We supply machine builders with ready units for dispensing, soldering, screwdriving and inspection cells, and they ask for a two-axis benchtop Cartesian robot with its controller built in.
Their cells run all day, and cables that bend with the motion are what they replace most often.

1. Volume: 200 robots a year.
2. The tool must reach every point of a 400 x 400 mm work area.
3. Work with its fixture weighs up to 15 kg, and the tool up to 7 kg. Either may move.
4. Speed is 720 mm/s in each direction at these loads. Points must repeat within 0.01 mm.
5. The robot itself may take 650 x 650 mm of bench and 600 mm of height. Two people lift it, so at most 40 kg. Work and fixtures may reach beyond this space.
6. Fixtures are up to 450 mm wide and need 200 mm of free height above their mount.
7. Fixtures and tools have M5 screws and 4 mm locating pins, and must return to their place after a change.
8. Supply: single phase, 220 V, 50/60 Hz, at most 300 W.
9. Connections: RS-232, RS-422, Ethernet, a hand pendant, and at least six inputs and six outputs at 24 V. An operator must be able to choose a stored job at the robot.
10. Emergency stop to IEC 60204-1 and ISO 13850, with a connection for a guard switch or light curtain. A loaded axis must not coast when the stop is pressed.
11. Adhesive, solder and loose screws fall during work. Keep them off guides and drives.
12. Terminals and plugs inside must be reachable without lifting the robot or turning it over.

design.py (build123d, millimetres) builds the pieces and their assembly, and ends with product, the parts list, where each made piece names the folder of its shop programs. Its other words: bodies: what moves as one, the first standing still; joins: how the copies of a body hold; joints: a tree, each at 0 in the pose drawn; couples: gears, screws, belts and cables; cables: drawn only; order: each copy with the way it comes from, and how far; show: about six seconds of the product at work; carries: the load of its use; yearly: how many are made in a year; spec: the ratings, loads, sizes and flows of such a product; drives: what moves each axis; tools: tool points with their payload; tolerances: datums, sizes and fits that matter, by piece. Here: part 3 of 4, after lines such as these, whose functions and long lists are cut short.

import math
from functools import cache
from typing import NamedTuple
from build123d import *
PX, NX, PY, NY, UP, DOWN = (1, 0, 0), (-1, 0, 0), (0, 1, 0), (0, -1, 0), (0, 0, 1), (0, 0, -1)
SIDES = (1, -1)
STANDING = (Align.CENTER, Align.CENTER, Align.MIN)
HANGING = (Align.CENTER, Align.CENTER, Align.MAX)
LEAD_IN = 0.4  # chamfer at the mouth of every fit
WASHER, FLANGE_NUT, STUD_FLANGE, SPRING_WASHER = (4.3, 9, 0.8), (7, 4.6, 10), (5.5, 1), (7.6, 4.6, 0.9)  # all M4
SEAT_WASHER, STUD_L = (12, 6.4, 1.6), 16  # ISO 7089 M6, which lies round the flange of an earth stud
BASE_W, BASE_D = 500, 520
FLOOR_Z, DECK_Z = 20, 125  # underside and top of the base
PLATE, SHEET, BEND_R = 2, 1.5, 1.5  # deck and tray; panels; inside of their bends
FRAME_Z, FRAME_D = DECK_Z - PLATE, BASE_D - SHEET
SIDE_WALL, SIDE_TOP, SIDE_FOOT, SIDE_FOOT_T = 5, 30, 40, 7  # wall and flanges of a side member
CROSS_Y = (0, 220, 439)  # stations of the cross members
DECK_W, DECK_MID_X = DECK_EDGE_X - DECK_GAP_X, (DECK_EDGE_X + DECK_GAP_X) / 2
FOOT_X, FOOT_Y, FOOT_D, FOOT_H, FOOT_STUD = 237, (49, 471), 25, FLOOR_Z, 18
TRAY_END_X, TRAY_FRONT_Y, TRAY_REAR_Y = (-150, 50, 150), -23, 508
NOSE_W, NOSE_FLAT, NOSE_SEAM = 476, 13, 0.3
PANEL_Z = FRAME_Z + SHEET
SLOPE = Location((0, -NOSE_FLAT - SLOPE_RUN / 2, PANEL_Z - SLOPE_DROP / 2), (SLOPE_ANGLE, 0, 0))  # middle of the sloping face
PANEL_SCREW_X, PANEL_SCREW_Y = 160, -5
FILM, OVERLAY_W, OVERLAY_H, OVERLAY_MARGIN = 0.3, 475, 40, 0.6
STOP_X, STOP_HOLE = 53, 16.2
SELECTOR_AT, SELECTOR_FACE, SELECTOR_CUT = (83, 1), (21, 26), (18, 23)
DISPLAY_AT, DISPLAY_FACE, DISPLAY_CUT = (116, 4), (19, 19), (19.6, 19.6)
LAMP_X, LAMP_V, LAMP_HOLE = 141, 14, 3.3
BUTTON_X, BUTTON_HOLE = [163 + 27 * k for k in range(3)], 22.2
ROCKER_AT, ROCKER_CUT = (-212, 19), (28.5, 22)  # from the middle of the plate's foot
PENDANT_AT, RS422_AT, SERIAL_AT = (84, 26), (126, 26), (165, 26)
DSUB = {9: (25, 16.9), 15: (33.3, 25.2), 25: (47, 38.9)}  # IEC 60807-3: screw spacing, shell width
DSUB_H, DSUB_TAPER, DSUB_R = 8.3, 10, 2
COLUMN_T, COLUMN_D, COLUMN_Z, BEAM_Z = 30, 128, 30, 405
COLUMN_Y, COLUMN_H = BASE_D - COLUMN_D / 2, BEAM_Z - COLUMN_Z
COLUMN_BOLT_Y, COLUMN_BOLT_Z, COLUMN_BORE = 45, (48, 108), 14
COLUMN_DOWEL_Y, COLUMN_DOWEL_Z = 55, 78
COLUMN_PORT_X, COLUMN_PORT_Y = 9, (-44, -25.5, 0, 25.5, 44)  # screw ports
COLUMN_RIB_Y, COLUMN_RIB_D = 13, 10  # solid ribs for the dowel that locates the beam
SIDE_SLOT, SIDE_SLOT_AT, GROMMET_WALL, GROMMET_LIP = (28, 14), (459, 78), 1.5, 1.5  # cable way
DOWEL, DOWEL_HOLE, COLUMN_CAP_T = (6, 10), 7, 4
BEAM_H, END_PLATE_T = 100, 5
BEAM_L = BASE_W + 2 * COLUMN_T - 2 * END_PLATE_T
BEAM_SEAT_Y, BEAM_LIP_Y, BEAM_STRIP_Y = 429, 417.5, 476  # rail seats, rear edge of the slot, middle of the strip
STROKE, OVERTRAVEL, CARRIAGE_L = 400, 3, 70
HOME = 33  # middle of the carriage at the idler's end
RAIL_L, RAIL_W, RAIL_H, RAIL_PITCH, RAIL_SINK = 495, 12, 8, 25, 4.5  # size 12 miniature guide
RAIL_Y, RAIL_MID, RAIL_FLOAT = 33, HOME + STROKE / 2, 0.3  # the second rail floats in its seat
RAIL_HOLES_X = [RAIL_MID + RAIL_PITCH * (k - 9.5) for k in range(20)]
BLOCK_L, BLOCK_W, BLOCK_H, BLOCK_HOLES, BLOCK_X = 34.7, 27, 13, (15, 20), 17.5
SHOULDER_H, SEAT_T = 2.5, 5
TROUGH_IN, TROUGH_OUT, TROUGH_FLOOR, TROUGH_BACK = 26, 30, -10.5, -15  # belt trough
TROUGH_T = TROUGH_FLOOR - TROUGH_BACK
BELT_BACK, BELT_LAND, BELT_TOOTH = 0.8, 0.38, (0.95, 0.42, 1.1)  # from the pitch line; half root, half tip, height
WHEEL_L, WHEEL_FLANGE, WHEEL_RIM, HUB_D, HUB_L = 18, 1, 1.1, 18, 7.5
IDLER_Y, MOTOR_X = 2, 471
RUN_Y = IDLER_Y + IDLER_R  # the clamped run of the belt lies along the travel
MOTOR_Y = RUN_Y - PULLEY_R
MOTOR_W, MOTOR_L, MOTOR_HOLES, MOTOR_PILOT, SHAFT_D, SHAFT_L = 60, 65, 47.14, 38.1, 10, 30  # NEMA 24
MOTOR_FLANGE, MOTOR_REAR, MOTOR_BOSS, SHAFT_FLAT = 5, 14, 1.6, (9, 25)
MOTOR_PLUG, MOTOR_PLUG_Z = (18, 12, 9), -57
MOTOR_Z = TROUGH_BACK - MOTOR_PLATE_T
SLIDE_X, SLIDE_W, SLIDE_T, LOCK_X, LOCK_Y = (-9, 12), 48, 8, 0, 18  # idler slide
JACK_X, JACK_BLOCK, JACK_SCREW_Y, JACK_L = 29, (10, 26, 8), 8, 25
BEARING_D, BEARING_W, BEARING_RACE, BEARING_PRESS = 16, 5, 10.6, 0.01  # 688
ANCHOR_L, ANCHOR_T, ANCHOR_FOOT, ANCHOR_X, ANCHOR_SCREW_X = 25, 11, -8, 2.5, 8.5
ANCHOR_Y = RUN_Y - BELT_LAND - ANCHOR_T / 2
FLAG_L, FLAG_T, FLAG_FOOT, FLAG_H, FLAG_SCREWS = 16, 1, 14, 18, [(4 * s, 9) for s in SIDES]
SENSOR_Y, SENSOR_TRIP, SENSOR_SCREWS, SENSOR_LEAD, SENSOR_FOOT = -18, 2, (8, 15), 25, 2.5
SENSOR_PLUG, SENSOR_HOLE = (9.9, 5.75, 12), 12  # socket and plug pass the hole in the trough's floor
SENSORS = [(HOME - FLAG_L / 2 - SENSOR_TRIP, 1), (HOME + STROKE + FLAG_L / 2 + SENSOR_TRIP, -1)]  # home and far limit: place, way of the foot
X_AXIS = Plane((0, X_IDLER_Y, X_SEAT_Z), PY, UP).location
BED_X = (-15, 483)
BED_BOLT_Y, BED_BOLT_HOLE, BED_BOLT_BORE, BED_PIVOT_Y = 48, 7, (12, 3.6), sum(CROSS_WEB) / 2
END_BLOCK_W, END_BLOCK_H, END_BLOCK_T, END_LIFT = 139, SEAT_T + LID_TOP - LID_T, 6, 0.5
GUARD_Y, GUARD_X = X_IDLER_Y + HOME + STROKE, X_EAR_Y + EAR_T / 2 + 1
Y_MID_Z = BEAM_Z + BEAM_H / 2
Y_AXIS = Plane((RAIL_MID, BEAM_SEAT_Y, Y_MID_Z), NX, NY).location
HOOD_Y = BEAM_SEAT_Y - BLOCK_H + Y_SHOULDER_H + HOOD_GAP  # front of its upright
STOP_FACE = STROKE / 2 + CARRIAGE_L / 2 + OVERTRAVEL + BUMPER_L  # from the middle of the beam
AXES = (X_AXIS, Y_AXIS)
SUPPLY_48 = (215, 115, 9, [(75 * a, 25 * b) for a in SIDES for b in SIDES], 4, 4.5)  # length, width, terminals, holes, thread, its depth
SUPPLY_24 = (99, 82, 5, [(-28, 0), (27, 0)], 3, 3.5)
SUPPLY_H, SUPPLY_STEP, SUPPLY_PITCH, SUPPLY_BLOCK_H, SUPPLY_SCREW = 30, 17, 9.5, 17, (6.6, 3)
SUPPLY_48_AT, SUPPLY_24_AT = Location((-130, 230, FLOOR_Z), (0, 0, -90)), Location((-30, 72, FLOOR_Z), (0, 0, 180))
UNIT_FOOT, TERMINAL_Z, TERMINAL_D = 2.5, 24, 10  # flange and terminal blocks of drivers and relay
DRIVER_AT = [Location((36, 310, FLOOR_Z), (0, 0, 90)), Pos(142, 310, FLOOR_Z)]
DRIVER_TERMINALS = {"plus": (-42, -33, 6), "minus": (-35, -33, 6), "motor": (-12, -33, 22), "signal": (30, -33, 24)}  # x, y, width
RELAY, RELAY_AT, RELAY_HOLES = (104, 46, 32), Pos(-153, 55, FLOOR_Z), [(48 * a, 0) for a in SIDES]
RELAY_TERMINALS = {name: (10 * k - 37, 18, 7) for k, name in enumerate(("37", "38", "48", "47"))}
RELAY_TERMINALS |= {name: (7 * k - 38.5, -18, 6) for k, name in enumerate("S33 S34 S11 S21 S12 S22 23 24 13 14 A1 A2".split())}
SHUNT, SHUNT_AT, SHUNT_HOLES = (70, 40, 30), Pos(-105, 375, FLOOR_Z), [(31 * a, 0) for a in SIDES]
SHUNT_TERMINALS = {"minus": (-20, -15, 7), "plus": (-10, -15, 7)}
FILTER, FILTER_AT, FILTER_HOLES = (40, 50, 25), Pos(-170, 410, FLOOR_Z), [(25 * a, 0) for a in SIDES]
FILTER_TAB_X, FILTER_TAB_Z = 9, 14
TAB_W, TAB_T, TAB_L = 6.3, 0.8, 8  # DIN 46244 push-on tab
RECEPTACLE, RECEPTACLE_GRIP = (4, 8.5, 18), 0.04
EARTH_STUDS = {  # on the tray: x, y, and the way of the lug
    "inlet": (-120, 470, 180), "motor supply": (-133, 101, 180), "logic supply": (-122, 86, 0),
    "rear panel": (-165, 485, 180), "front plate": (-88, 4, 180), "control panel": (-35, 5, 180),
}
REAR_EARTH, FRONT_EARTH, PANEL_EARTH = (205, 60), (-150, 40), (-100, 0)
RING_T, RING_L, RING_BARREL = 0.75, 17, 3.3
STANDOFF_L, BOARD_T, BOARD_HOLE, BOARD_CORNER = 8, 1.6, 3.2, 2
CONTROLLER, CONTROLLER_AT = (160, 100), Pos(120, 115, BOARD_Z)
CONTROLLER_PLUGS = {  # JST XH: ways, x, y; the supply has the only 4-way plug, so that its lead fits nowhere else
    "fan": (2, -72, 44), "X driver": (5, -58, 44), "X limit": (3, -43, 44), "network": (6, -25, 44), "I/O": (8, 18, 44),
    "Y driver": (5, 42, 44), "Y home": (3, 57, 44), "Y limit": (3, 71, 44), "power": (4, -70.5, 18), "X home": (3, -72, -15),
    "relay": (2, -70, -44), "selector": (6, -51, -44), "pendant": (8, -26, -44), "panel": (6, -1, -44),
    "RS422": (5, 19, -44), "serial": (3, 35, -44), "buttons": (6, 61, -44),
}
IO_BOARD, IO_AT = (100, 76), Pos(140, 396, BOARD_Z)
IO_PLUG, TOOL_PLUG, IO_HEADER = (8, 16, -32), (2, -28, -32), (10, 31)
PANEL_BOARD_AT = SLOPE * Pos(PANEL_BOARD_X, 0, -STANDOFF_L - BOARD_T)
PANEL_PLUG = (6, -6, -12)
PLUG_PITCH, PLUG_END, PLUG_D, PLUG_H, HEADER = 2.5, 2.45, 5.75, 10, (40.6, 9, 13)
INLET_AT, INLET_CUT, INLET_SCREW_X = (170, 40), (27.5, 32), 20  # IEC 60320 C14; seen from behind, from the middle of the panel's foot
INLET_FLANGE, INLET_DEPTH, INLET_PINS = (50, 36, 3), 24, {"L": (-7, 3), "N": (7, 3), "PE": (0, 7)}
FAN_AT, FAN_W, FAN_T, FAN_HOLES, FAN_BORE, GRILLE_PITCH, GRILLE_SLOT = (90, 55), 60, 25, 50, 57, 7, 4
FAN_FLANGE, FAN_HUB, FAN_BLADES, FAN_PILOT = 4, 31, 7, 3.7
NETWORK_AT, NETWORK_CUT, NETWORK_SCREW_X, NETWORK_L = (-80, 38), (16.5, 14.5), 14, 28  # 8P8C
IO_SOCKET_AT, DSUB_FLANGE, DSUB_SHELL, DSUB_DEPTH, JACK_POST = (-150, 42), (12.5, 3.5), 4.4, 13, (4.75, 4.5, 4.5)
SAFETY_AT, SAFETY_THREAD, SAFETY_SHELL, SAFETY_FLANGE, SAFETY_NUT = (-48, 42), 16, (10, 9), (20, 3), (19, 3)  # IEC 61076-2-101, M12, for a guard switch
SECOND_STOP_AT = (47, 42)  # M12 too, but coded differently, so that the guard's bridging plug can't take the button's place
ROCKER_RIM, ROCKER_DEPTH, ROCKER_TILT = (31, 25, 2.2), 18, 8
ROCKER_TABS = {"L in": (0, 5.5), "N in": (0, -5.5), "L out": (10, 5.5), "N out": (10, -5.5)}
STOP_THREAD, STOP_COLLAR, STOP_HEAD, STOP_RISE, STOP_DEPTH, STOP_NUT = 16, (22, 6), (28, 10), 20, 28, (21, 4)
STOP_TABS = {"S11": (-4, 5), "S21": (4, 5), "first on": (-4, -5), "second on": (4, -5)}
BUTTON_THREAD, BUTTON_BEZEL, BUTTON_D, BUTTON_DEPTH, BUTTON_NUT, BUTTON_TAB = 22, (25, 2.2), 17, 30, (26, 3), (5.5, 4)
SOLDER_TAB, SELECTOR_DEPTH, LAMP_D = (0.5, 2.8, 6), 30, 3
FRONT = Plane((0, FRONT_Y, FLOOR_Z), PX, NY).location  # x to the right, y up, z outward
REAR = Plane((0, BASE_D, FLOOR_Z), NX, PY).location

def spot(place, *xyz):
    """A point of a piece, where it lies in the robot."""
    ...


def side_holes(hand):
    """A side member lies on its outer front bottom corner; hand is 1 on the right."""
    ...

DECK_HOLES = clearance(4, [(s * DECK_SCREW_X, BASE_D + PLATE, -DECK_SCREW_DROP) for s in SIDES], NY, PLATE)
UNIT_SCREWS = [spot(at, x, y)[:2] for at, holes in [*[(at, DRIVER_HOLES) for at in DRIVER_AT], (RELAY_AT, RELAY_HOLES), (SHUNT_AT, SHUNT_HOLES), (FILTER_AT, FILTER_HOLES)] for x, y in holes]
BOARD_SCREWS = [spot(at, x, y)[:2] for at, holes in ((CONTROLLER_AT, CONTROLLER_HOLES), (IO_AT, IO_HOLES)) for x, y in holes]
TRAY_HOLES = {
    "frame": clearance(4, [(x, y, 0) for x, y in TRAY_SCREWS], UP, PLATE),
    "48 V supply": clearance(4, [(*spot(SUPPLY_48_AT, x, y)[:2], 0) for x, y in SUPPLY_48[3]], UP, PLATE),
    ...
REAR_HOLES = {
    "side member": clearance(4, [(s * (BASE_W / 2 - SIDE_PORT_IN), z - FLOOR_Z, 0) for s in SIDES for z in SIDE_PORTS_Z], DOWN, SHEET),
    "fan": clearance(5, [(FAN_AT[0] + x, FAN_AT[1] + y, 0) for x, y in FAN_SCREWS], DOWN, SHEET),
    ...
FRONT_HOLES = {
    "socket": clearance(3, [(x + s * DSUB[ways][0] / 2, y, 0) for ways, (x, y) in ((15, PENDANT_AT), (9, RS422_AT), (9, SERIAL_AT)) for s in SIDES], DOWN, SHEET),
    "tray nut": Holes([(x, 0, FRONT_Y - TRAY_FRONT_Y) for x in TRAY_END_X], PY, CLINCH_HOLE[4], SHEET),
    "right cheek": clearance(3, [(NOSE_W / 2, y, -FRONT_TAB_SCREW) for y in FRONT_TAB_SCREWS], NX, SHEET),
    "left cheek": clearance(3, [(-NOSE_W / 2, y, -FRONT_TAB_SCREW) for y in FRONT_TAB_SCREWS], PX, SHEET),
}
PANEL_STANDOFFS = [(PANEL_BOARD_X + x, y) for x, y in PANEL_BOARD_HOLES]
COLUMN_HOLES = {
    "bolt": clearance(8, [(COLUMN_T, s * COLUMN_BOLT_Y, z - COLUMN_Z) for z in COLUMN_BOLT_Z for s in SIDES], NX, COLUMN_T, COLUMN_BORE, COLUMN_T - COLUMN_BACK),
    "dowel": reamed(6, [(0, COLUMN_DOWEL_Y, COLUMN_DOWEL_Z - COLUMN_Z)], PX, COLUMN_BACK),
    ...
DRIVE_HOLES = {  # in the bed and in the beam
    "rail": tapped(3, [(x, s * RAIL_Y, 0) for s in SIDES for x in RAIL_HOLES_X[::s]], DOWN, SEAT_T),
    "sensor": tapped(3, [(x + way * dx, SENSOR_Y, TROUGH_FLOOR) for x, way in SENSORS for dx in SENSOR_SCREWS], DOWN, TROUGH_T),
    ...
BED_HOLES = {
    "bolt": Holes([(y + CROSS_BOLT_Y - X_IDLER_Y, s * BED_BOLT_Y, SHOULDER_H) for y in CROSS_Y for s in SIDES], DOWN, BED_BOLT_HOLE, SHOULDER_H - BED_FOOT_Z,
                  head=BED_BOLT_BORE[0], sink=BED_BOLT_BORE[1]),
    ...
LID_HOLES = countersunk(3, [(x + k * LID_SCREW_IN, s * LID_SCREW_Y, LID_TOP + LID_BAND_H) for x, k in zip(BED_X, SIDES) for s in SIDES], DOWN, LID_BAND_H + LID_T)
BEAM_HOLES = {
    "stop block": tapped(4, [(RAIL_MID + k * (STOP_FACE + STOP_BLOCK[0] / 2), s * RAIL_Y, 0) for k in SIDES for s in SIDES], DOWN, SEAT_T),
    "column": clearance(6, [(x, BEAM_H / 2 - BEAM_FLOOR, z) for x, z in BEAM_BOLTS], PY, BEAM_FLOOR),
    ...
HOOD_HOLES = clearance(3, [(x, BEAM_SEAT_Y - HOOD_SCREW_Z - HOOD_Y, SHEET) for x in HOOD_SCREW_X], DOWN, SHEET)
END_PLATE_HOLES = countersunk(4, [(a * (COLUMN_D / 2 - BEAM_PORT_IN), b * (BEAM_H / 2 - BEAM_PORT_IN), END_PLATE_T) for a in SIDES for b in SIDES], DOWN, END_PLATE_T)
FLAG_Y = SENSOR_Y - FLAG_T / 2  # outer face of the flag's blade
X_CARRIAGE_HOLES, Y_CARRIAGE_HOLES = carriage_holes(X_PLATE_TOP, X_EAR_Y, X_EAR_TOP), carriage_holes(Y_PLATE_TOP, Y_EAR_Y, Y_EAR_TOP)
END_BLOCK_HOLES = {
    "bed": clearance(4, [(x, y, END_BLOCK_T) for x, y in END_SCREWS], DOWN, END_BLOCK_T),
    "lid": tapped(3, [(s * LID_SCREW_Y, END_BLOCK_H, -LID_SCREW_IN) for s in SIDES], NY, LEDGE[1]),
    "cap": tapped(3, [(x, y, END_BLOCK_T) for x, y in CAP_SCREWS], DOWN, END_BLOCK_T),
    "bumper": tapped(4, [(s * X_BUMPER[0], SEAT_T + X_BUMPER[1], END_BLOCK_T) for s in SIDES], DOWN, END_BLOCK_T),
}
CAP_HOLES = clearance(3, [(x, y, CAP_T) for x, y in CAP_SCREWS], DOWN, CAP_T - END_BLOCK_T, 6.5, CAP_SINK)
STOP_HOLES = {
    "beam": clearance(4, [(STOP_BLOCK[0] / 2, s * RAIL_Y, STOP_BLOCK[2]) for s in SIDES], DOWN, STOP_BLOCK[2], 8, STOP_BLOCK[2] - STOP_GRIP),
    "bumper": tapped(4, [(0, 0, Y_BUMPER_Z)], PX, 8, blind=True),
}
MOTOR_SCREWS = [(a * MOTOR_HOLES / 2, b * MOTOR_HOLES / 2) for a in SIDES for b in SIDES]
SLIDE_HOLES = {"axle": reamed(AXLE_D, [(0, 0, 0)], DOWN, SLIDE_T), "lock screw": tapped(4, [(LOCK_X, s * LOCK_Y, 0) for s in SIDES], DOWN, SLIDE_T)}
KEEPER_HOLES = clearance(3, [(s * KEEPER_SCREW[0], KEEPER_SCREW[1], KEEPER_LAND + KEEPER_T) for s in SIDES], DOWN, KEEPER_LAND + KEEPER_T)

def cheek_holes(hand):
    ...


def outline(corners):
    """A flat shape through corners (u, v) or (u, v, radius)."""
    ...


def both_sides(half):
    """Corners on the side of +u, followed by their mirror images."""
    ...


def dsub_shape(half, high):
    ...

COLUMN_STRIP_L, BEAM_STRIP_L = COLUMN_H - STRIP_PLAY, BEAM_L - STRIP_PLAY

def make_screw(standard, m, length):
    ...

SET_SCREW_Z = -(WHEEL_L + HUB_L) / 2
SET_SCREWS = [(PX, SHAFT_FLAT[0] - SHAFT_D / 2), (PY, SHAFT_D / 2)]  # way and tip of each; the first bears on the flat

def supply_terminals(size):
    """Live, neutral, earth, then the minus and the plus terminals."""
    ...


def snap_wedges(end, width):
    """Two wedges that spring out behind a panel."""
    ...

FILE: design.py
@cache
def make_button_body():
    with BuildPart() as body:
        Cylinder(BUTTON_BEZEL[0] / 2, BUTTON_BEZEL[1], align=STANDING)
        chamfer(body.edges().sort_by(Axis.Z)[-1], 0.8)
        Cylinder(BUTTON_THREAD / 2, BUTTON_DEPTH / 2, align=HANGING)
        Cylinder(BUTTON_THREAD / 2 - 1, BUTTON_DEPTH, align=HANGING)
        Cylinder(BUTTON_D / 2 + 0.05, BUTTON_BEZEL[1], align=STANDING, mode=Mode.SUBTRACT)
        Cylinder(BUTTON_D / 2 + 1.05, 1, align=HANGING, mode=Mode.SUBTRACT)
        with Locations(*[(a * BUTTON_TAB[0], b * BUTTON_TAB[1], -BUTTON_DEPTH) for a in SIDES for b in SIDES]):
            Box(*SOLDER_TAB, align=HANGING)
    return body.part


def make_button():
    with BuildPart() as button:
        Cylinder(BUTTON_D / 2, BUTTON_BEZEL[1] + FILM, align=STANDING)
        fillet(button.edges().sort_by(Axis.Z)[-1], FILM)
        Cylinder(BUTTON_D / 2 + 1, 1, align=HANGING)  # the rim that keeps it in
    return button.part


def make_selector():
    (wide, high), (cut_wide, cut_high) = SELECTOR_FACE, SELECTOR_CUT
    with BuildPart() as selector:
        with Locations((0, 0, FILM)):
            Box(wide, high, PLATE, align=STANDING)
            Box(cut_wide - 0.3, cut_high - 0.3, SELECTOR_DEPTH + FILM, align=HANGING)
        snap_wedges(cut_wide / 2, cut_high / 2)
        with Locations((0, 0, FILM + PLATE)):
            with GridLocations(cut_wide / 2, 0, 2, 1):
                Box(6, 7, 2, mode=Mode.SUBTRACT)  # a window for each wheel
            with GridLocations(cut_wide / 2, 17, 2, 2):
                Box(6, 4, SHEET, align=STANDING)  # its plus and minus keys
    return selector.part


def make_display():
    height = STANDOFF_L + FILM
    with BuildPart() as display:
        Box(*DISPLAY_FACE, height, align=STANDING)
        with BuildSketch(Plane.XY.offset(height)):
            with GridLocations(DISPLAY_FACE[0] / 2, 0, 2, 1):
                with GridLocations(0, 6, 1, 3):
                    Rectangle(4, 1)
                with GridLocations(5.4, 6, 2, 2):
                    Rectangle(1, 4.6)
        extrude(amount=-FILM, mode=Mode.SUBTRACT)
    return display.part


def make_lamp():
    with BuildPart() as lamp:
        Cylinder(LAMP_D / 2, STANDOFF_L + 2, align=STANDING)
        fillet(lamp.edges().sort_by(Axis.Z)[-1], LAMP_D / 2 - 0.1)
        Cylinder(LAMP_D / 2 + 0.7, STANDOFF_L - 2, align=STANDING)  # spacer
    return lamp.part


def make_dsub(ways):
    spacing, (high, thick) = DSUB[ways][0], DSUB_FLANGE
    with BuildPart() as socket:
        with BuildSketch(Plane.XY.offset(-SHEET)):
            RectangleRounded(spacing + 6, high, 1)
        extrude(amount=-thick)
        extrude(Pos(0, 0, -DSUB_DEPTH) * dsub_shape(DSUB[ways][1] / 2, DSUB_H / 2), DSUB_DEPTH + DSUB_SHELL)
        with Locations((0, 0, DSUB_SHELL)):
            for row, count in zip(SIDES, (ways // 2 + 1, ways // 2)):
                with Locations(*[(2.77 * (k - (count - 1) / 2), row * 1.42) for k in range(count)]):
                    Hole(0.55, DSUB_SHELL)
        with Locations(*[(s * spacing / 2, 0, 0) for s in SIDES]):
            Hole(1.5)
    return socket.part


def make_network_socket():
    with BuildPart() as socket:
        with BuildSketch(Plane.XY.offset(-SHEET)):
            SlotCenterToCenter(2 * NETWORK_SCREW_X, 8)
        extrude(amount=-5)
        with Locations((0, 0, -SHEET)):
            Box(NETWORK_CUT[0] + 3, NETWORK_CUT[1] + 3, NETWORK_L - SHEET, align=HANGING)
        extrude(outline(both_sides([(2, -6), (2, -3.5), (5.95, -3.5), (5.95, 3.5)])), -NETWORK_L / 2, mode=Mode.SUBTRACT)
        with Locations(*[(s * NETWORK_SCREW_X, 0, 0) for s in SIDES]):
            Hole(1.5)
    return socket.part


def make_safety_socket(ways=4):
    front, tail = SAFETY_SHELL
    with BuildPart() as socket:
        with Locations((0, 0, front)):
            Cylinder(SAFETY_THREAD / 2, front + tail, align=HANGING)
            chamfer(socket.edges().sort_by(Axis.Z)[-1], LEAD_IN)
            Cylinder(6, front - 1, align=HANGING, mode=Mode.SUBTRACT)
            Cylinder(4.2, front, align=HANGING)  # the insert, with four contacts, or a fifth in the middle
            with PolarLocations(2.75, 4, 45):
                Hole(0.55, front - 2)
            if ways == 5:
                Hole(0.55, front - 2)
        Cylinder(SAFETY_FLANGE[0] / 2, SAFETY_FLANGE[1], align=HANGING)
    return socket.part


def make_safety_nut():
    with BuildPart() as nut:
        with BuildSketch():
            RegularPolygon(SAFETY_NUT[0] / 2, 6, major_radius=False)
            Circle(SAFETY_THREAD / 2, mode=Mode.SUBTRACT)
        extrude(amount=SAFETY_NUT[1])
    return nut.part


@cache
def make_plug(ways):
    """Header and keyed plug as one; only the header is soldered, and the plug pulls off"""
    length = (ways - 1) * PLUG_PITCH + 2 * PLUG_END
    with BuildPart() as plug:
        Box(length, PLUG_D, PLUG_H - 3, align=STANDING)
        Box(length - 1.6, PLUG_D - 1.6, PLUG_H, align=STANDING)
    return plug.part


def make_header():
    """Box header and ribbon plug as one"""
    with BuildPart() as header:
        Box(*HEADER[:2], HEADER[2] - 4, align=STANDING)
        Box(HEADER[0] - 2.6, HEADER[1] - 3, HEADER[2], align=STANDING)
    return header.part


@cache
def make_receptacle():
    with BuildPart() as receptacle:
        Box(*RECEPTACLE[:2], TAB_L + 2, align=STANDING)
        Cylinder(RECEPTACLE[0] / 2, RECEPTACLE[2], align=STANDING)
        Box(TAB_T - RECEPTACLE_GRIP, TAB_W, TAB_L, align=STANDING, mode=Mode.SUBTRACT)
    return receptacle.part


def make_grommet():
    length, width = SIDE_SLOT
    with BuildPart() as grommet:
        with BuildSketch(Plane.XY.offset(-GROMMET_LIP), Plane.XY.offset(SIDE_WALL)):
            SlotOverall(length + 2 * GROMMET_LIP, width + 2 * GROMMET_LIP)
        extrude(amount=GROMMET_LIP)
        with BuildSketch():
            SlotOverall(length, width)
        extrude(amount=SIDE_WALL)
        with BuildSketch():
            SlotOverall(length - 2 * GROMMET_WALL, width - 2 * GROMMET_WALL)
        extrude(amount=2 * SIDE_WALL, both=True, mode=Mode.SUBTRACT)
    return grommet.part


def make_ring_terminal():
    with BuildPart() as terminal:
        with BuildSketch():
            Circle(4)
            Rectangle(8, RING_BARREL - 1, align=(Align.MIN, Align.CENTER))
            Circle(WASHER[0] / 2, mode=Mode.SUBTRACT)
        extrude(amount=RING_T)
        with Locations(Plane((RING_L, 0, RING_BARREL / 2), z_dir=PX)):
            Cylinder(RING_BARREL / 2 + 0.5, 10, align=HANGING)
    return terminal.part


# ---------------------------------------------------------------- where the copies lie
OVER = Rot(180, 0, 0)


def facing(point, way):
    return Plane(point, z_dir=way).location


def heads(places, holes, proud=0):
    """Where the screws of a group of holes bear, on each copy of a piece."""
    return [at * facing(point, -Vector(holes.way)) * Pos(0, 0, proud - holes.sink) for at in places for point in holes.places]


def on(places, *within):
    return [at * inner for at in places for inner in within]


def across(points, z=0):
    return [Pos(x, y, z) for x, y in points]


AT = {
    "Right side member": [Pos(BASE_W / 2, 0, FLOOR_Z)],
    "Left side member": [Pos(-BASE_W / 2, 0, FLOOR_Z)],
    "Cross member": [Pos(0, y, FRAME_Z) for y in CROSS_Y],
    "Deck": [Pos(s * DECK_MID_X, 0, DECK_Z) for s in SIDES],
    "Tray": [Pos(0, 0, FLOOR_Z - PLATE)],
    "Rear panel": [REAR],
    "Front plate": [FRONT],
    "Control panel": [SLOPE],
    "Overlay": [SLOPE],
    "Right cheek": [Pos(NOSE_W / 2, 0)],
    "Left cheek": [Pos(-NOSE_W / 2, 0)],
    "Column": [Location((s * BASE_W / 2, COLUMN_Y, COLUMN_Z), (0, 0, 90 - 90 * s)) for s in SIDES],
    "Nut bar": [Plane((s * (BASE_W / 2 - SIDE_WALL), COLUMN_Y, z), PY, (-s, 0, 0)).location for s in SIDES for z in COLUMN_BOLT_Z],
    "Beam": [Y_AXIS],
    "Fascia": [Y_AXIS],
    "Hood": [Pos(0, HOOD_Y, BEAM_Z + BEAM_H)],
    "Beam strip": [Plane((-BEAM_STRIP_L / 2, BEAM_STRIP_Y, BEAM_Z + BEAM_H), PY, PX).location],
    "End plate": [Plane((s * BEAM_L / 2, COLUMN_Y, Y_MID_Z), (0, s, 0), (s, 0, 0)).location for s in SIDES],
    "Stop block": [Y_AXIS * Location((RAIL_MID - s * STOP_FACE, 0, 0), (0, 0, 90 + 90 * s)) for s in SIDES],
    "Y carriage": [Y_AXIS * Pos(HOME, 0)],
    "Bed": [X_AXIS],
    "Lid": [X_AXIS],
    "End block": [X_AXIS * Plane((x, 0, -SEAT_T), (0, -s, 0), (-s, 0, 0)).location for x, s in zip(BED_X, SIDES)],
    "X carriage": [X_AXIS * Pos(HOME, 0)],
    "Finger guard": [Location((0, GUARD_Y, DECK_Z), (0, 0, 90 - 90 * s)) for s in SIDES],
    "Motor plate": on(AXES, Pos(MOTOR_X, MOTOR_Y, MOTOR_Z)),
    "Idler slide": on(AXES, Pos(0, IDLER_Y, TROUGH_BACK)),
    "Jack block": on(AXES, Pos(JACK_X, IDLER_Y, TROUGH_BACK)),
    "Belt anchor": on(AXES, Pos(HOME + ANCHOR_X, ANCHOR_Y)),
    "Belt keeper": on(AXES, Plane((HOME + ANCHOR_X, RUN_Y - BELT_LAND, 0), NX, PY).location),
    "Flag": on(AXES, Pos(HOME, FLAG_Y, BLOCK_H)),
    "Controller board": [CONTROLLER_AT],
    "I/O board": [IO_AT],
    "Panel board": [PANEL_BOARD_AT],
    "Rail": on(AXES, *[Pos(RAIL_MID, s * RAIL_Y) for s in SIDES]),
    "Guide block": on(AXES, *[Pos(HOME + k * BLOCK_X, s * RAIL_Y) for s in SIDES for k in SIDES]),
    "Pulley": on(AXES, Pos(MOTOR_X, MOTOR_Y)),
    "Idler": on(AXES, Pos(0, IDLER_Y)),
    "Belt": list(AXES),
    "Sensor": on(AXES, *[Location((x, SENSOR_Y, TROUGH_FLOOR), (0, 0, 90 - 90 * way)) for x, way in SENSORS]),
    "Foot": [Pos(s * FOOT_X, y, FLOOR_Z) for s in SIDES for y in FOOT_Y],
    "Dowel": [facing((s * (BASE_W / 2 - SIDE_WALL), COLUMN_Y + k * COLUMN_DOWEL_Y, COLUMN_DOWEL_Z), (s, 0, 0)) for s in SIDES for k in SIDES],
    "Beam dowel": [Pos(s * (BASE_W / 2 + COLUMN_PORT_X), COLUMN_Y + COLUMN_RIB_Y, BEAM_Z - DOWEL[1] / 2) for s in SIDES],
    "Bed dowel": [Pos(BED_BOLT_Y, CROSS_Y[1] + BED_PIVOT_Y, FRAME_Z - DOWEL[1] / 2)],

    "Earth stud": [Location((x, y, FLOOR_Z), (0, 0, angle)) for x, y, angle in EARTH_STUDS.values()]
                  + [REAR * Location((*REAR_EARTH, -SHEET), (180, 0, 90)), FRONT * Pos(*FRONT_EARTH, -SHEET) * OVER, SLOPE * Pos(*PANEL_EARTH, -SHEET) * OVER],
    "Clinch nut": [Pos(x, y, FLOOR_Z + SHEET) for y in (TRAY_FRONT_Y, TRAY_REAR_Y) for x in TRAY_END_X],
    "Standoff": across(BOARD_SCREWS, FLOOR_Z - PLATE) + [SLOPE * Pos(x, y) * OVER for x, y in PANEL_STANDOFFS],
    "Motor supply": [SUPPLY_48_AT],
    "Logic supply": [SUPPLY_24_AT],
    "Driver": DRIVER_AT,
    "Safety relay": [RELAY_AT],
    "Shunt regulator": [SHUNT_AT],
    "Line filter": [FILTER_AT],
    "Safety socket": [REAR * Pos(*SAFETY_AT, -SHEET)],
    "Safety nut": [REAR * Pos(*SAFETY_AT)],
    "Second stop socket": [REAR * Pos(*SECOND_STOP_AT, -SHEET)],
    "Second stop nut": [REAR * Pos(*SECOND_STOP_AT)],
    "Inlet": [REAR * Pos(*INLET_AT)],
    "Fan frame": [REAR * Location((*FAN_AT, -SHEET), (0, 180, 0))],
    "Network socket": [REAR * Pos(*NETWORK_AT)],
    "I/O socket": [REAR * Pos(*IO_SOCKET_AT)],
    "Pendant socket": [FRONT * Pos(*PENDANT_AT)],
    "RS422 socket": [FRONT * Pos(*RS422_AT)],
    "Serial socket": [FRONT * Pos(*SERIAL_AT)],
    "Mains switch": [FRONT * Pos(*ROCKER_AT)],
    "Stop button": [SLOPE * Pos(STOP_X, 0, FILM)],
    "Push button": [SLOPE * Pos(x, 0, FILM) for x in BUTTON_X],
    "Program selector": [SLOPE * Pos(*SELECTOR_AT)],
    "Display": [SLOPE * Pos(*DISPLAY_AT, -STANDOFF_L)],
    "Run lamp": [SLOPE * Pos(LAMP_X, LAMP_V, -STANDOFF_L)],
    "Fault lamp": [SLOPE * Pos(LAMP_X, -LAMP_V, -STANDOFF_L)],
    "Ribbon header": [IO_AT * Pos(*IO_HEADER, BOARD_T)],
}
for piece, host in {"Column cap": "Column", "End cap": "End block", "Idler axle": "Idler slide", "Motor caps": "Motor plate", "Motor stator": "Motor plate",
                    "Motor shaft": "Motor plate", "Foot stud": "Foot", "Fan rotor": "Fan frame", "Rocker": "Mains switch", "Stop head": "Stop button",
                    "Push button cap": "Push button"}.items():
    AT[piece] = AT[host]
AT["Column strip"] = on(AT["Column"], Location((COLUMN_T, 0, 0), (0, 0, -90)))
AT["Deck nut"] = on(heads([REAR], REAR_HOLES["deck nut"], -SHEET), OVER)
AT["Inner ring"] = AT["Outer ring"] = on(AT["Idler"], Pos(0, 0, -WHEEL_L / 2), Pos(0, 0, WHEEL_L / 2) * OVER)
AT["Circlip"] = on(AT["Idler"], Pos(0, 0, WHEEL_L / 2))
AT["Lock washer"] = heads(AT["Idler slide"], SLIDE_HOLES["lock screw"], TROUGH_T)
AT["Bumper"] = AT["Bumper stud"] = on(heads(AT["End block"], END_BLOCK_HOLES["bumper"], -END_BLOCK_T), OVER) + heads(AT["Stop block"], STOP_HOLES["bumper"])
AT["Bearing spacer"] = on(AT["Idler"], Pos(0, 0, BEARING_W - WHEEL_L / 2))
# An earth joint, from the masked sheet up: seat washer round the weld, base nut, lug, spring washer, top nut.
AT["Earth washer"] = AT["Earth stud"]
AT["Earth base nut"] = on(AT["Earth washer"], Pos(0, 0, SEAT_WASHER[2]))
AT["Ring terminal"] = on(AT["Earth base nut"], Pos(0, 0, FLANGE_NUT[1]))
AT["Spring washer"] = on(AT["Ring terminal"], Pos(0, 0, RING_T))
AT["Earth nut"] = on(AT["Spring washer"], Pos(0, 0, SPRING_WASHER[2]))
AT["Unit nut"] = heads(AT["Tray"], TRAY_HOLES["unit nut"])
AT["Inlet nut"] = on(heads([REAR], REAR_HOLES["inlet"], -SHEET), OVER)
AT["Grommet"] = [Plane((BASE_W / 2 - SIDE_WALL, *SIDE_SLOT_AT), PY, PX).location]
AT["Fan screw"] = heads([REAR], REAR_HOLES["fan"])
RECEPTACLES = {("Inlet", pole): AT["Inlet"][0] * Pos(x, y, -INLET_DEPTH) * OVER for pole, (x, y) in INLET_PINS.items()}
RECEPTACLES |= {("Line filter", f"{pole} {end}"): FILTER_AT * Plane((s * FILTER_TAB_X, way * FILTER[1] / 2, FILTER_TAB_Z), PX, (0, way, 0)).location
                for pole, s in zip("LN", SIDES) for end, way in zip(("in", "out"), SIDES)}
RECEPTACLES |= {("Mains switch", tab): AT["Mains switch"][0] * Pos(x, y, -ROCKER_DEPTH) * OVER for tab, (x, y) in ROCKER_TABS.items()}
AT["Receptacle"] = list(RECEPTACLES.values())
AT["Stop nut"] = on(AT["Stop button"], Pos(0, 0, -FILM - SHEET) * OVER)
AT["Push button nut"] = on(AT["Push button"], Pos(0, 0, -FILM - SHEET) * OVER)
AT["Jack post"] = heads([FRONT], FRONT_HOLES["socket"]) + heads([REAR], REAR_HOLES["I/O socket"])
PLUGS = {name: (ways, "Controller board", CONTROLLER_AT * Pos(x, y, BOARD_T)) for name, (ways, x, y) in CONTROLLER_PLUGS.items()}
PLUGS["I/O board"] = (IO_PLUG[0], "I/O board", IO_AT * Pos(*IO_PLUG[1:], BOARD_T))
PLUGS["tool power"] = (TOOL_PLUG[0], "I/O board", IO_AT * Pos(*TOOL_PLUG[1:], BOARD_T))
PLUGS["panel board"] = (PANEL_PLUG[0], "Panel board", PANEL_BOARD_AT * Pos(*PANEL_PLUG[1:]) * OVER)
PLUG_WAYS = sorted({ways for ways, _, _ in PLUGS.values()})
AT |= {f"Plug {n} way": [at for ways, _, at in PLUGS.values() if ways == n] for n in PLUG_WAYS}
SIDE_MEMBERS = [(AT["Right side member"], side_holes(1)), (AT["Left side member"], side_holes(-1))]
CARRIAGES = [(AT["X carriage"], X_CARRIAGE_HOLES), (AT["Y carriage"], Y_CARRIAGE_HOLES)]
JACK_TIP = Pos(SLIDE_X[1], 0, -JACK_BLOCK[2] / 2) * facing((0, 0, 0), PX)

SCREWS = {  # standard, thread, length, places; those of rails, carriages and drives are set with a medium threadlocker
    "Frame screw": ("ISO10642", 5, 12, [at for side, holes in SIDE_MEMBERS for at in heads(side, holes["cross member"])]),
    "Tray screw": ("ISO7380", 4, 8, heads(AT["Tray"], TRAY_HOLES["frame"])),
    "Rear panel screw": ("ISO7380", 4, 10, heads([REAR], REAR_HOLES["side member"])),
    "Panel screw": ("ISO7380", 3, 8, [Pos(s * PANEL_SCREW_X, PANEL_SCREW_Y, PANEL_Z) for s in SIDES]),
    "Cheek screw": ("ISO7380", 3, 8, heads(AT["Right cheek"], cheek_holes(1), SHEET) + heads(AT["Left cheek"], cheek_holes(-1), SHEET)),
    "Deck screw": ("ISO7380", 4, 8, heads(AT["Deck"], DECK_HOLES)),
    "Nut bar screw": ("ISO10642", 4, 12, [at for side, holes in SIDE_MEMBERS for at in heads(side, holes["nut bar"])]),
    "Column bolt": ("ISO4762", 8, 20, heads(AT["Column"], COLUMN_HOLES["bolt"])),
    "Column cap screw": ("ISO7380", 6, 12, heads(AT["Column"], COLUMN_HOLES["cap"], COLUMN_CAP_T)),
    "Beam bolt": ("ISO4762", 6, 20, heads([Y_AXIS], BEAM_HOLES["column"])),
    "End plate screw": ("ISO10642", 4, 12, heads(AT["End plate"], END_PLATE_HOLES)),
    "Hood screw": ("ISO7380", 3, 8, heads(AT["Hood"], HOOD_HOLES)),
    "Stop block screw": ("ISO4762", 4, 16, heads(AT["Stop block"], STOP_HOLES["beam"])),
    "Bed bolt": ("ISO7380", 6, 16, heads([X_AXIS], BED_HOLES["bolt"])),
    "End block screw": ("ISO7380", 4, 14, heads(AT["End block"], END_BLOCK_HOLES["bed"])),
    "Lid screw": ("ISO10642", 3, 8, heads([X_AXIS], LID_HOLES)),
    "End cap screw": ("ISO7380", 3, 8, heads(AT["End cap"], CAP_HOLES)),
    "Rail screw": ("ISO4762", 3, 8, on(AT["Rail"], *[Pos(x - RAIL_MID, 0, RAIL_H - RAIL_SINK) for x in RAIL_HOLES_X])),
    "Block screw": ("ISO4762", 3, 6, [at for carriage, holes in CARRIAGES for at in heads(carriage, holes["block"])]),
    "Anchor screw": ("ISO7380", 4, 10, [at for carriage, holes in CARRIAGES for at in heads(carriage, holes["anchor"])]),
    "Keeper screw": ("ISO7380", 3, 12, heads(AT["Belt keeper"], KEEPER_HOLES)),
    "Flag screw": ("ISO7380", 3, 6, on(AT["Flag"], *[Pos(x, y, -FLAG_T) * OVER for x, y in FLAG_SCREWS])),
    "Sensor screw": ("ISO7380", 3, 6, on(AT["Sensor"], *[Pos(x, 0, SENSOR_FOOT) for x in SENSOR_SCREWS])),
    "Motor screw": ("ISO4762", 4, 10, on(AT["Motor plate"], *[Pos(x, y, -MOTOR_FLANGE) * OVER for x, y in MOTOR_SCREWS])),
    "Motor plate screw": ("ISO10642", 4, 10, heads(AXES, DRIVE_HOLES["motor plate"])),
    "Set screw": ("ISO4026", 4, 4, on(AT["Pulley"], *[facing((0, 0, SET_SCREW_Z), way) * Pos(0, 0, tip + 4) for way, tip in SET_SCREWS])),
    "Jack block screw": ("ISO10642", 4, 12, heads(AXES, DRIVE_HOLES["jack block"])),
    "Jack screw": ("ISO4762", 4, JACK_L, on(AT["Idler slide"], JACK_TIP * Pos(0, 0, JACK_L))),
    "Lock screw": ("ISO4762", 4, 12, on(AT["Lock washer"], Pos(0, 0, WASHER[2]))),
    "Motor supply screw": ("ISO7045", 4, 6, heads(AT["Tray"], TRAY_HOLES["48 V supply"])),
    "Logic supply screw": ("ISO7045", 3, 5, heads(AT["Tray"], TRAY_HOLES["24 V supply"])),
    "Unit screw": ("ISO7045", 3, 6, across(UNIT_SCREWS, FLOOR_Z + UNIT_FOOT)),
    "Board screw": ("ISO7045", 3, 6, on(AT["Standoff"], Pos(0, 0, STANDOFF_L + BOARD_T))),
    "Inlet screw": ("ISO10642", 3, 8, heads([REAR], REAR_HOLES["inlet"], INLET_FLANGE[2])),
    "Network screw": ("ISO7045", 3, 6, heads([REAR], REAR_HOLES["network socket"])),
}
AT |= {name: places for name, (*_, places) in SCREWS.items()}


def screw(name):
    return make_screw(*SCREWS[name][:3])


# ---------------------------------------------------------------- harness
MAINS_D, POWER_D, LOGIC_D, WIRE_D, MOTOR_CABLE_D = 2.6, 2.2, 1.6, 1.4, 6  # 1 mm2, 0.75 mm2, 0.33 mm2 (the most that an XH contact takes), 0.25 mm2, 4 x 0.75 mm2
CORES_D = {2: 3, 3: 3, 5: 4, 6: 4, 8: 5}  # signal cable, by its cores
BEND = 3.5  # radius of every bend, in diameters
LOW, MID, HIGH, ARCH = 25, 58, 63, 75  # levels of the runs: on the tray, over the units, under the cross members, and between them
DUCT_X = BASE_W / 2 + 20.5
DUCT_Y = {"motor": 456.5, "Y home": 463, "Y limit": 467.5}


def cable(d, finish, *corners):
    """A cable along straight runs, with a round bend at each corner."""
    corners = [Vector(c) for c in corners]
    ways = [(b - a).normalized() for a, b in zip(corners, corners[1:])]
    through = [(corners[0], ways[0])]
    for corner, before, after in zip(corners[1:], ways, ways[1:]):
        lead = BEND * d * math.tan(math.radians(before.get_angle(after) / 2))
        through += [(corner - before * lead, before), (corner + after * lead, after)]
    through.append((corners[-1], ways[-1]))
    return {"d": d, "finish": f"{finish} plastic", "through": [["frame", [round(v, 2) for v in point], [round(v, 3) for v in way]] for point, way in through]}


def leave(place, point, way, length):
    """A terminal, and the end of the straight lead from it."""
    return [spot(place, *point), spot(place, *(Vector(point) + Vector(way) * length))]


def rise(place, point, level):
    """A terminal that is wired from above."""
    x, y, z = spot(place, *point)
    return [(x, y, z), (x, y, level)]


def drop(place, point, length, level):
    """A terminal behind the slope: its lead turns down to pass under the front cross member."""
    first, second = leave(place, point, DOWN, length)
    return [first, second, (*second[:2], level)]


def at_supply(volts, k, side=0, length=12):
    place, size = (SUPPLY_48_AT, SUPPLY_48) if volts == 48 else (SUPPLY_24_AT, SUPPLY_24)
    x, y = supply_terminals(size)[k]
    return leave(place, (x + SUPPLY_SCREW[0] / 2, y + side * SHEET, SUPPLY_BLOCK_H + SUPPLY_SCREW[1] / 2), PX, length)


def at_relay(name, level, side=0):
    x, y, _ = RELAY_TERMINALS[name]
    return rise(RELAY_AT, (x + side * SHEET, y, TERMINAL_Z), level)


def at_shunt(name, level):
    return rise(SHUNT_AT, (*SHUNT_TERMINALS[name][:2], TERMINAL_Z), level)


def at_socket(name, depth, length, x=0, y=0):
    return leave(AT[name][0], (x, y, -depth), DOWN, length)


def at_driver(k, name, level):
    return rise(DRIVER_AT[k], (*DRIVER_TERMINALS[name][:2], TERMINAL_Z), level)


def at_plug(name, level, pin=None):
    ways, _, place = PLUGS[name]
    return rise(place, (0 if pin is None else PLUG_PITCH * (pin - (ways - 1) / 2), 0, PLUG_H), level)


def at_sensor(k, length):
    return leave(AT["Sensor"][k], (SENSOR_LEAD, 0, -SENSOR_PLUG[2]), DOWN, length)


def at_motor(k, length):
    return leave(AT["Motor plate"][k], (-MOTOR_PLUG[0] / 2, -(MOTOR_W + MOTOR_PLUG[1]) / 2, MOTOR_PLUG_Z), NX, length)


def at_tab(host, name, length):
    return leave(RECEPTACLES[host, name], (0, 0, RECEPTACLE[2]), UP, length)


def at_earth(k, length=11):
    return leave(AT["Ring terminal"][k], (RING_L, 0, RING_BARREL / 2), PX, length)


def up_the_column(name, x, level, top):
    """From the base through the right side member and column into the beam."""
    y, z = DUCT_Y[name], SIDE_SLOT_AT[1]
    return [(x, y, level), (BASE_W / 2 - 12, y, z), (DUCT_X, y, z), (DUCT_X, y, top)]


def mains_cables():
    runs = []
    for k, (pole, finish, s, feed, switched) in enumerate((("L", "brown", 1, "37", "38"), ("N", "blue", -1, "47", "48"))):
        inlet, line, load = at_tab("Inlet", pole, 12), at_tab("Line filter", f"{pole} in", 15), at_tab("Line filter", f"{pole} out", 17 + 6 * s)
        into, out = at_tab("Mains switch", f"{pole} in", 30), at_tab("Mains switch", f"{pole} out", 54 + 38 * k)
        level, supply, logic = MID + 12 * k, at_supply(48, k, 0, 20), at_supply(24, k, 0, 12)
        runs += [(finish, *inlet, *line[::-1]), (finish, *load, (into[0][0], load[1][1], into[0][2]), into[0]),
                 (finish, *out, (*out[1][:2], level + 8), *at_relay(feed, level + 8, -1)[::-1]),
                 (finish, *at_relay(switched, MID + 2), (*supply[1][:2], MID + 2), *supply[::-1]),
                 (finish, *at_relay(feed, ARCH - 8 * k, 1), (*logic[1][:2], ARCH - 8 * k), *logic[::-1])]
    inlet, stud = at_tab("Inlet", "PE", 11), at_earth(0)
    runs.append(("green", *inlet, (*stud[1][:2], inlet[1][2]), *stud[::-1]))
    stud, end = at_earth(1), at_supply(48, 2, 0, 8)
    runs += [("green", stud[0], (end[0][0], *stud[0][1:]), *end[::-1]), ("green", *at_earth(2, 5), *at_supply(24, 2, 0, 8)[::-1])]
    runs += [("green", *at_earth(k), *at_earth(k + 3)[::-1]) for k in (3, 4, 5)]
    return [cable(MAINS_D, *run) for run in runs]


def power_cables():
    def bus(finish, k, level, y, end):
        """From a terminal of the motor supply, back over its top and across to a unit."""
        start = at_supply(48, k, 0, 10)
        return cable(POWER_D, finish, *start, (*start[1][:2], level), (start[1][0], y, level), *end[::-1])

    def logic(finish, k, side, length, level, *corners):
        start = at_supply(24, k, side, length)
        return cable(LOGIC_D, finish, *start, (*start[1][:2], level), *corners)

    coil, feed = at_relay("A1", 52, -1), at_relay("13", 52)
    return [
        bus("black", 3, 65, 252, at_driver(1, "minus", 65)), bus("red", 8, 62, 257, at_driver(1, "plus", 62)),
        bus("black", 4, 59, 275, at_driver(0, "minus", 59)), bus("red", 7, 56.5, 268, at_driver(0, "plus", 56.5)),
        bus("black", 5, 56, 345, at_shunt("minus", 56)), bus("red", 6, 56, 345, at_shunt("plus", 56)),
        logic("black", 3, -1, 18, 56, *at_relay("A2", 56)[::-1]), logic("red", 4, 1, 18, 60, *at_relay("A1", 60, 1)[::-1]),
        logic("black", 3, 1, 8, 57, (30, 85, 57), *at_plug("power", 57, 2)[::-1]), logic("red", 4, -1, 8, 54, (0, 80, 54), *at_plug("power", 54, 1)[::-1]),
        cable(WIRE_D, "red", *coil, (coil[0][0], 24, 52), (feed[0][0], 24, 52), *feed[::-1]),
        cable(LOGIC_D, "red", *at_relay("14", 64), (-60, 60, 64), (-45, 190, 53), (-45, 250, 53), (-20, 380, 53), (90, 380, 53), *at_plug("tool power", 53, 0)[::-1]),
        cable(MOTOR_CABLE_D, "black", *at_driver(0, "motor", ARCH), (40, 360, ARCH), *at_motor(0, 60)[::-1]),
        cable(MOTOR_CABLE_D, "black", *at_driver(1, "motor", ARCH), (200, 370, ARCH), (200, 420, MID), *up_the_column("motor", 200, MID, 433),
              (200, DUCT_Y["motor"], 433), (80, 485, 414), (-40, 485, 414), *at_motor(1, 70)[::-1]),
    ]


def stop_cables():
    """Both channels of the stop circuit, its reset, and the contact that the controller watches."""
    def to_relay(finish, tab, name, y, level):
        x = tab[-1][0]
        return cable(WIRE_D, finish, *tab, (x, y, tab[-1][2]), (x, y, level), (at_relay(name, level)[0][0] + 15, y, level), *at_relay(name, level)[::-1])

    def stop_tab(name, level):
        return drop(AT["Stop button"][0], (*STOP_TABS[name], -STOP_DEPTH - SOLDER_TAB[2]), 3, level)

    runs = []
    for k, (s, out, onward, back, reset) in enumerate(((-1, "S11", "first on", "S12", "S33"), (1, "S21", "second on", "S22", "S34"))):
        button = drop(AT["Push button"][2], (s * BUTTON_TAB[0], BUTTON_TAB[1], -BUTTON_DEPTH - SOLDER_TAB[2]), 3, HIGH + 2)
        pendant, across_y = at_socket("Pendant socket", DSUB_DEPTH, 7, -8, 2 * s), 16 + 2 * k
        to_guard, from_guard = (at_socket("Safety socket", SAFETY_SHELL[1], 20, x, 2 * s) for x in (-2, 2))
        to_stop, from_stop = (at_socket("Second stop socket", SAFETY_SHELL[1], 20, x, 2 * s) for x in (-2, 2))
        level, tab, low, high, aisle = from_guard[0][2], stop_tab(onward, pendant[0][2]), 44 + 4 * k, 88 - 4 * k, -58 - 2 * k
        runs += [
            to_relay("blue", button, reset, across_y, 90 + 2 * k), to_relay("yellow", stop_tab(out, HIGH + 2), out, across_y + 4, 84 + 2 * k),
            cable(WIRE_D, "yellow", *tab, (pendant[0][0], *tab[-1][1:]), pendant[0]),
            cable(WIRE_D, "yellow", *at_socket("Pendant socket", DSUB_DEPTH, 60, 8, 2 * s), (35, 50, low), (35, 170, low), (-10, 240, low), (-10, 410, low - 4),
                  (to_guard[0][0], 430, low - 4), *to_guard[::-1]),
            cable(WIRE_D, "yellow", *from_guard, (from_guard[0][0], 447, level), (to_stop[0][0], 447, level), to_stop[0]),
            cable(WIRE_D, "yellow", *from_stop, (aisle, 447, level), (aisle, 330, 46 - 4 * k), (aisle, 160, 46 - 4 * k),
                  (aisle, 125, high), (-70, 45, high), *at_relay(back, high)[::-1]),
            cable(WIRE_D, "yellow", *at_relay(("23", "24")[k], 72 - 3 * k), (0, 45, 72 - 3 * k), *at_plug("relay", 72 - 3 * k, 1 - k)[::-1]),
        ]
    return runs


def signal_cables():
    def run(plug, *corners, level=MID):
        return cable(CORES_D[PLUGS[plug][0]], "grey", *at_plug(plug, level), *corners)

    ribbon, sensor_y = rise(AT["Ribbon header"][0], (0, 0, HEADER[2]), 52), at_sensor(2, 0)[0][1]
    runs = [
        run("X driver", (78, 200, MID), (78, 310, MID), *at_driver(0, "signal", MID)[::-1]),
        run("Y driver", *at_driver(1, "signal", MID + 1)[::-1], level=MID + 1),
        run("X home", *at_sensor(0, 44)[::-1], level=HIGH),
        run("X limit", (72, 185, 49), (78.5, 240, 49), (78.5, 385, 49), (60, 400, 60), *at_sensor(1, 48)[::-1], level=49),
        run("Y home", (195, 250, MID), *up_the_column("Y home", 195, MID, 473), *at_sensor(2, DUCT_Y["Y home"] - sensor_y)[::-1]),
        run("Y limit", (206, 250, 53), (206, 370, 53), (189, 420, 53), *up_the_column("Y limit", 189, 53, 479), (-100, DUCT_Y["Y limit"], 479),
            *at_sensor(3, DUCT_Y["Y limit"] - sensor_y)[::-1], level=53),
        run("network", (116, 230, 61), (116, 340, 61), (80, 420, 61), *at_socket("Network socket", NETWORK_L, 40)[::-1], level=61),
        run("I/O", (146, 270, MID), *at_plug("I/O board", MID)[::-1]),
        run("selector", *drop(AT["Program selector"][0], (0, 0, -SELECTOR_DEPTH), 6, MID)[::-1]),
        run("pendant", (90, 35, MID), *at_socket("Pendant socket", DSUB_DEPTH, 20)[::-1]),
        run("serial", (158, 35, 50), *at_socket("Serial socket", DSUB_DEPTH, 20)[::-1], level=50),
        run("RS422", (133, 35, 54), *at_socket("RS422 socket", DSUB_DEPTH, 20)[::-1], level=54),
        run("panel", (117, 4, MID), *leave(PLUGS["panel board"][2], (0, 0, PLUG_H), UP, 15)[::-1]),
        cable(1, "grey", *ribbon, (150, 480, 52), *at_socket("I/O socket", DSUB_DEPTH, 10)[::-1]),
    ]
    for pin, (finish, s) in enumerate((("red", -1), ("black", 1))):
        lead = leave(AT["Fan frame"][0], (s, -FAN_W / 2, FAN_FLANGE / 2), NY, 18)
        way = [(40 + s, 180, 50), (30 + s, 215, LOW), (30 + s, 240 + s, LOW), (-64 + s, 240 + s, LOW), (-64 + s, 410, LOW)]
        runs.append(cable(WIRE_D, finish, *at_plug("fan", 50, pin), *way, *lead[::-1]))
    for k, (button, s) in enumerate((button, s) for button in AT["Push button"] for s in SIDES[::-1]):
        tab = (s * BUTTON_TAB[0], -BUTTON_TAB[1], -BUTTON_DEPTH - SOLDER_TAB[2])
        runs.append(cable(WIRE_D, "white", *drop(button, tab, 3, MID), *at_plug("buttons", MID, k)[::-1]))
    return runs


# ---------------------------------------------------------------- order of assembly
def copies(name, which=slice(None)):
    """Names of a piece's copies: all, a slice of them, or the half on the X or the Y axis."""
    names = [f"{name}-{k + 1}" for k in range(len(AT[name]))]
    half = len(names) // 2
    return names[{"X": slice(half), "Y": slice(half, None)}[which] if isinstance(which, str) else which]


def place_of(copy):
    name, number = copy.rsplit("-", 1)
    return AT[name][int(number) - 1]


def toward(place, way):
    return [round(v, 4) for v in (place * Pos(way)).position - place.position]


def put(name, which=slice(None), way=UP, travel=40, along=(), **more):
    """Steps that bring copies in from a way of their own; those that come alike share a step, and the parts of a unit come along."""
    steps = {}
    for copy in copies(name, which):
        number = copy.rsplit("-", 1)[1]
        steps.setdefault(tuple(toward(place_of(copy), way)), []).extend([copy, *[f"{part}-{number}" for part in along]])
    return [{"put": names, "from": list(comes), "travel": travel, **more} for comes, names in steps.items()]


def group(name, way, travel, *steps):
    """What is built on the bench, and then brought in as one."""
    return [{"group": name, "steps": [step for some in steps for step in some]}, {"put": [f"@{name}"], "from": list(way), "travel": travel}]


def first(name, which=slice(1), along=()):
    copy = copies(name, which)[0]
    return [{"put": [copy, *[f"{part}-{copy.rsplit('-', 1)[1]}" for part in along]]}]


def moves(frame, *steps):
    """A way out in straight moves, given in the frame of an axis."""
    return [toward(frame, step) for step in steps]


def fit_idler(axis):
    """Slide and jack block go in behind the trough, from its end."""
    frame, lower = AXES["XY".index(axis)], 2 * "XY".index(axis)
    behind = moves(frame, (0, 0, -35), (-90, 0, 0))
    return [
        {"group": f"{axis} idler slide", "steps": first("Idler slide", axis) + put("Idler axle", axis)}, {"put": [f"@{axis} idler slide"], "path": behind},
        *put("Lock washer", axis), *put("Lock screw", axis), {"put": copies("Jack block", axis), "path": behind}, *put("Jack block screw", axis),
        {"put": copies("Jack screw", axis), "path": moves(frame, (JACK_L + 2, 0, 0), (0, 0, -30), (-120, 0, 0))},
        *group(f"{axis} idler wheel", toward(frame, UP), 40, first("Idler", axis), put("Outer ring", slice(lower, lower + 1), DOWN, along=["Inner ring"]),
               put("Bearing spacer", axis), put("Outer ring", slice(lower + 1, lower + 2), DOWN, along=["Inner ring"])),
        *put("Circlip", axis), *put("Sensor", axis), *put("Sensor screw", axis)]


def fit_motor(axis):
    frame = AXES["XY".index(axis)]
    return [
        *group(f"{axis} motor", toward(frame, PX), 120, first("Motor caps", axis, ["Motor stator", "Motor shaft"]), put("Motor plate", axis),
               put("Motor screw", axis, travel=70), put("Pulley", axis), put("Set screw", axis)),
        *put("Motor plate screw", axis)]


def fit_guides(axis):
    """The blocks are pushed aside for the rail screws that they cover."""
    frame, blocks, screws = AXES["XY".index(axis)], copies("Guide block", axis), copies("Rail screw", axis)
    covered = [copy for copy, x in zip(screws, 2 * RAIL_HOLES_X) if x < HOME + CARRIAGE_L]
    comes = {"from": toward(frame, UP), "travel": 40}
    return [*[{"put": [rail, block], **comes} for rail, block in zip(copies("Rail", axis), blocks[::2])],
            {"put": blocks[1::2], "from": toward(frame, NX), "travel": CARRIAGE_L},
            {"put": [copy for copy in screws if copy not in covered], **comes},
            {"put": covered, **comes, "aside": {block: toward(frame, (2 * CARRIAGE_L, 0, 0)) for block in blocks}}]


def fit_belt(axis):
    """The anchor takes the belt's teeth from inside the loop, the keeper is laid on its back, and only then are they screwed together."""
    frame = AXES["XY".index(axis)]
    return [
        {"put": copies("Belt", axis), "in_place": "wound"},  # an endless belt, laid over both wheels while the slide is let back
        {"put": copies("Belt anchor", axis), "path": moves(frame, (0, -3, 0), (0, 0, 40))},
        {"put": copies("Belt keeper", axis), "path": moves(frame, (0, 3, 0), (0, 0, 40))},
        {"put": copies("Keeper screw", axis), "path": moves(frame, (0, 14, 0), (0, 0, 40))}]


def fit_carriage(axis):
    """Its shoulder is pushed against the blocks of the first rail, and its pocket takes the anchor."""
    frame = AXES["XY".index(axis)]
    return [*group(f"{axis} carriage", toward(frame, UP), 60, first(f"{axis} carriage"), put("Flag", axis, DOWN), put("Flag screw", axis)),
            *put("Block screw", axis), *put("Anchor screw", axis)]


def fit_earth(which):
    return [step for name in ("Earth stud", "Earth washer", "Earth base nut", "Ring terminal", "Spring washer", "Earth nut") for step in put(name, which, travel=STUD_L + 2)]


def plugs_of(board):
    numbers = {n: iter(copies(f"Plug {n} way")) for n in PLUG_WAYS}
    return [copy for copy, on_board in [(next(numbers[ways]), on_board) for ways, on_board, _ in PLUGS.values()] if on_board == board]


def fit_plugs(board):
    return [{"put": plugs_of(board), "from": toward(place_of(plugs_of(board)[0]), UP), "travel": 20}]
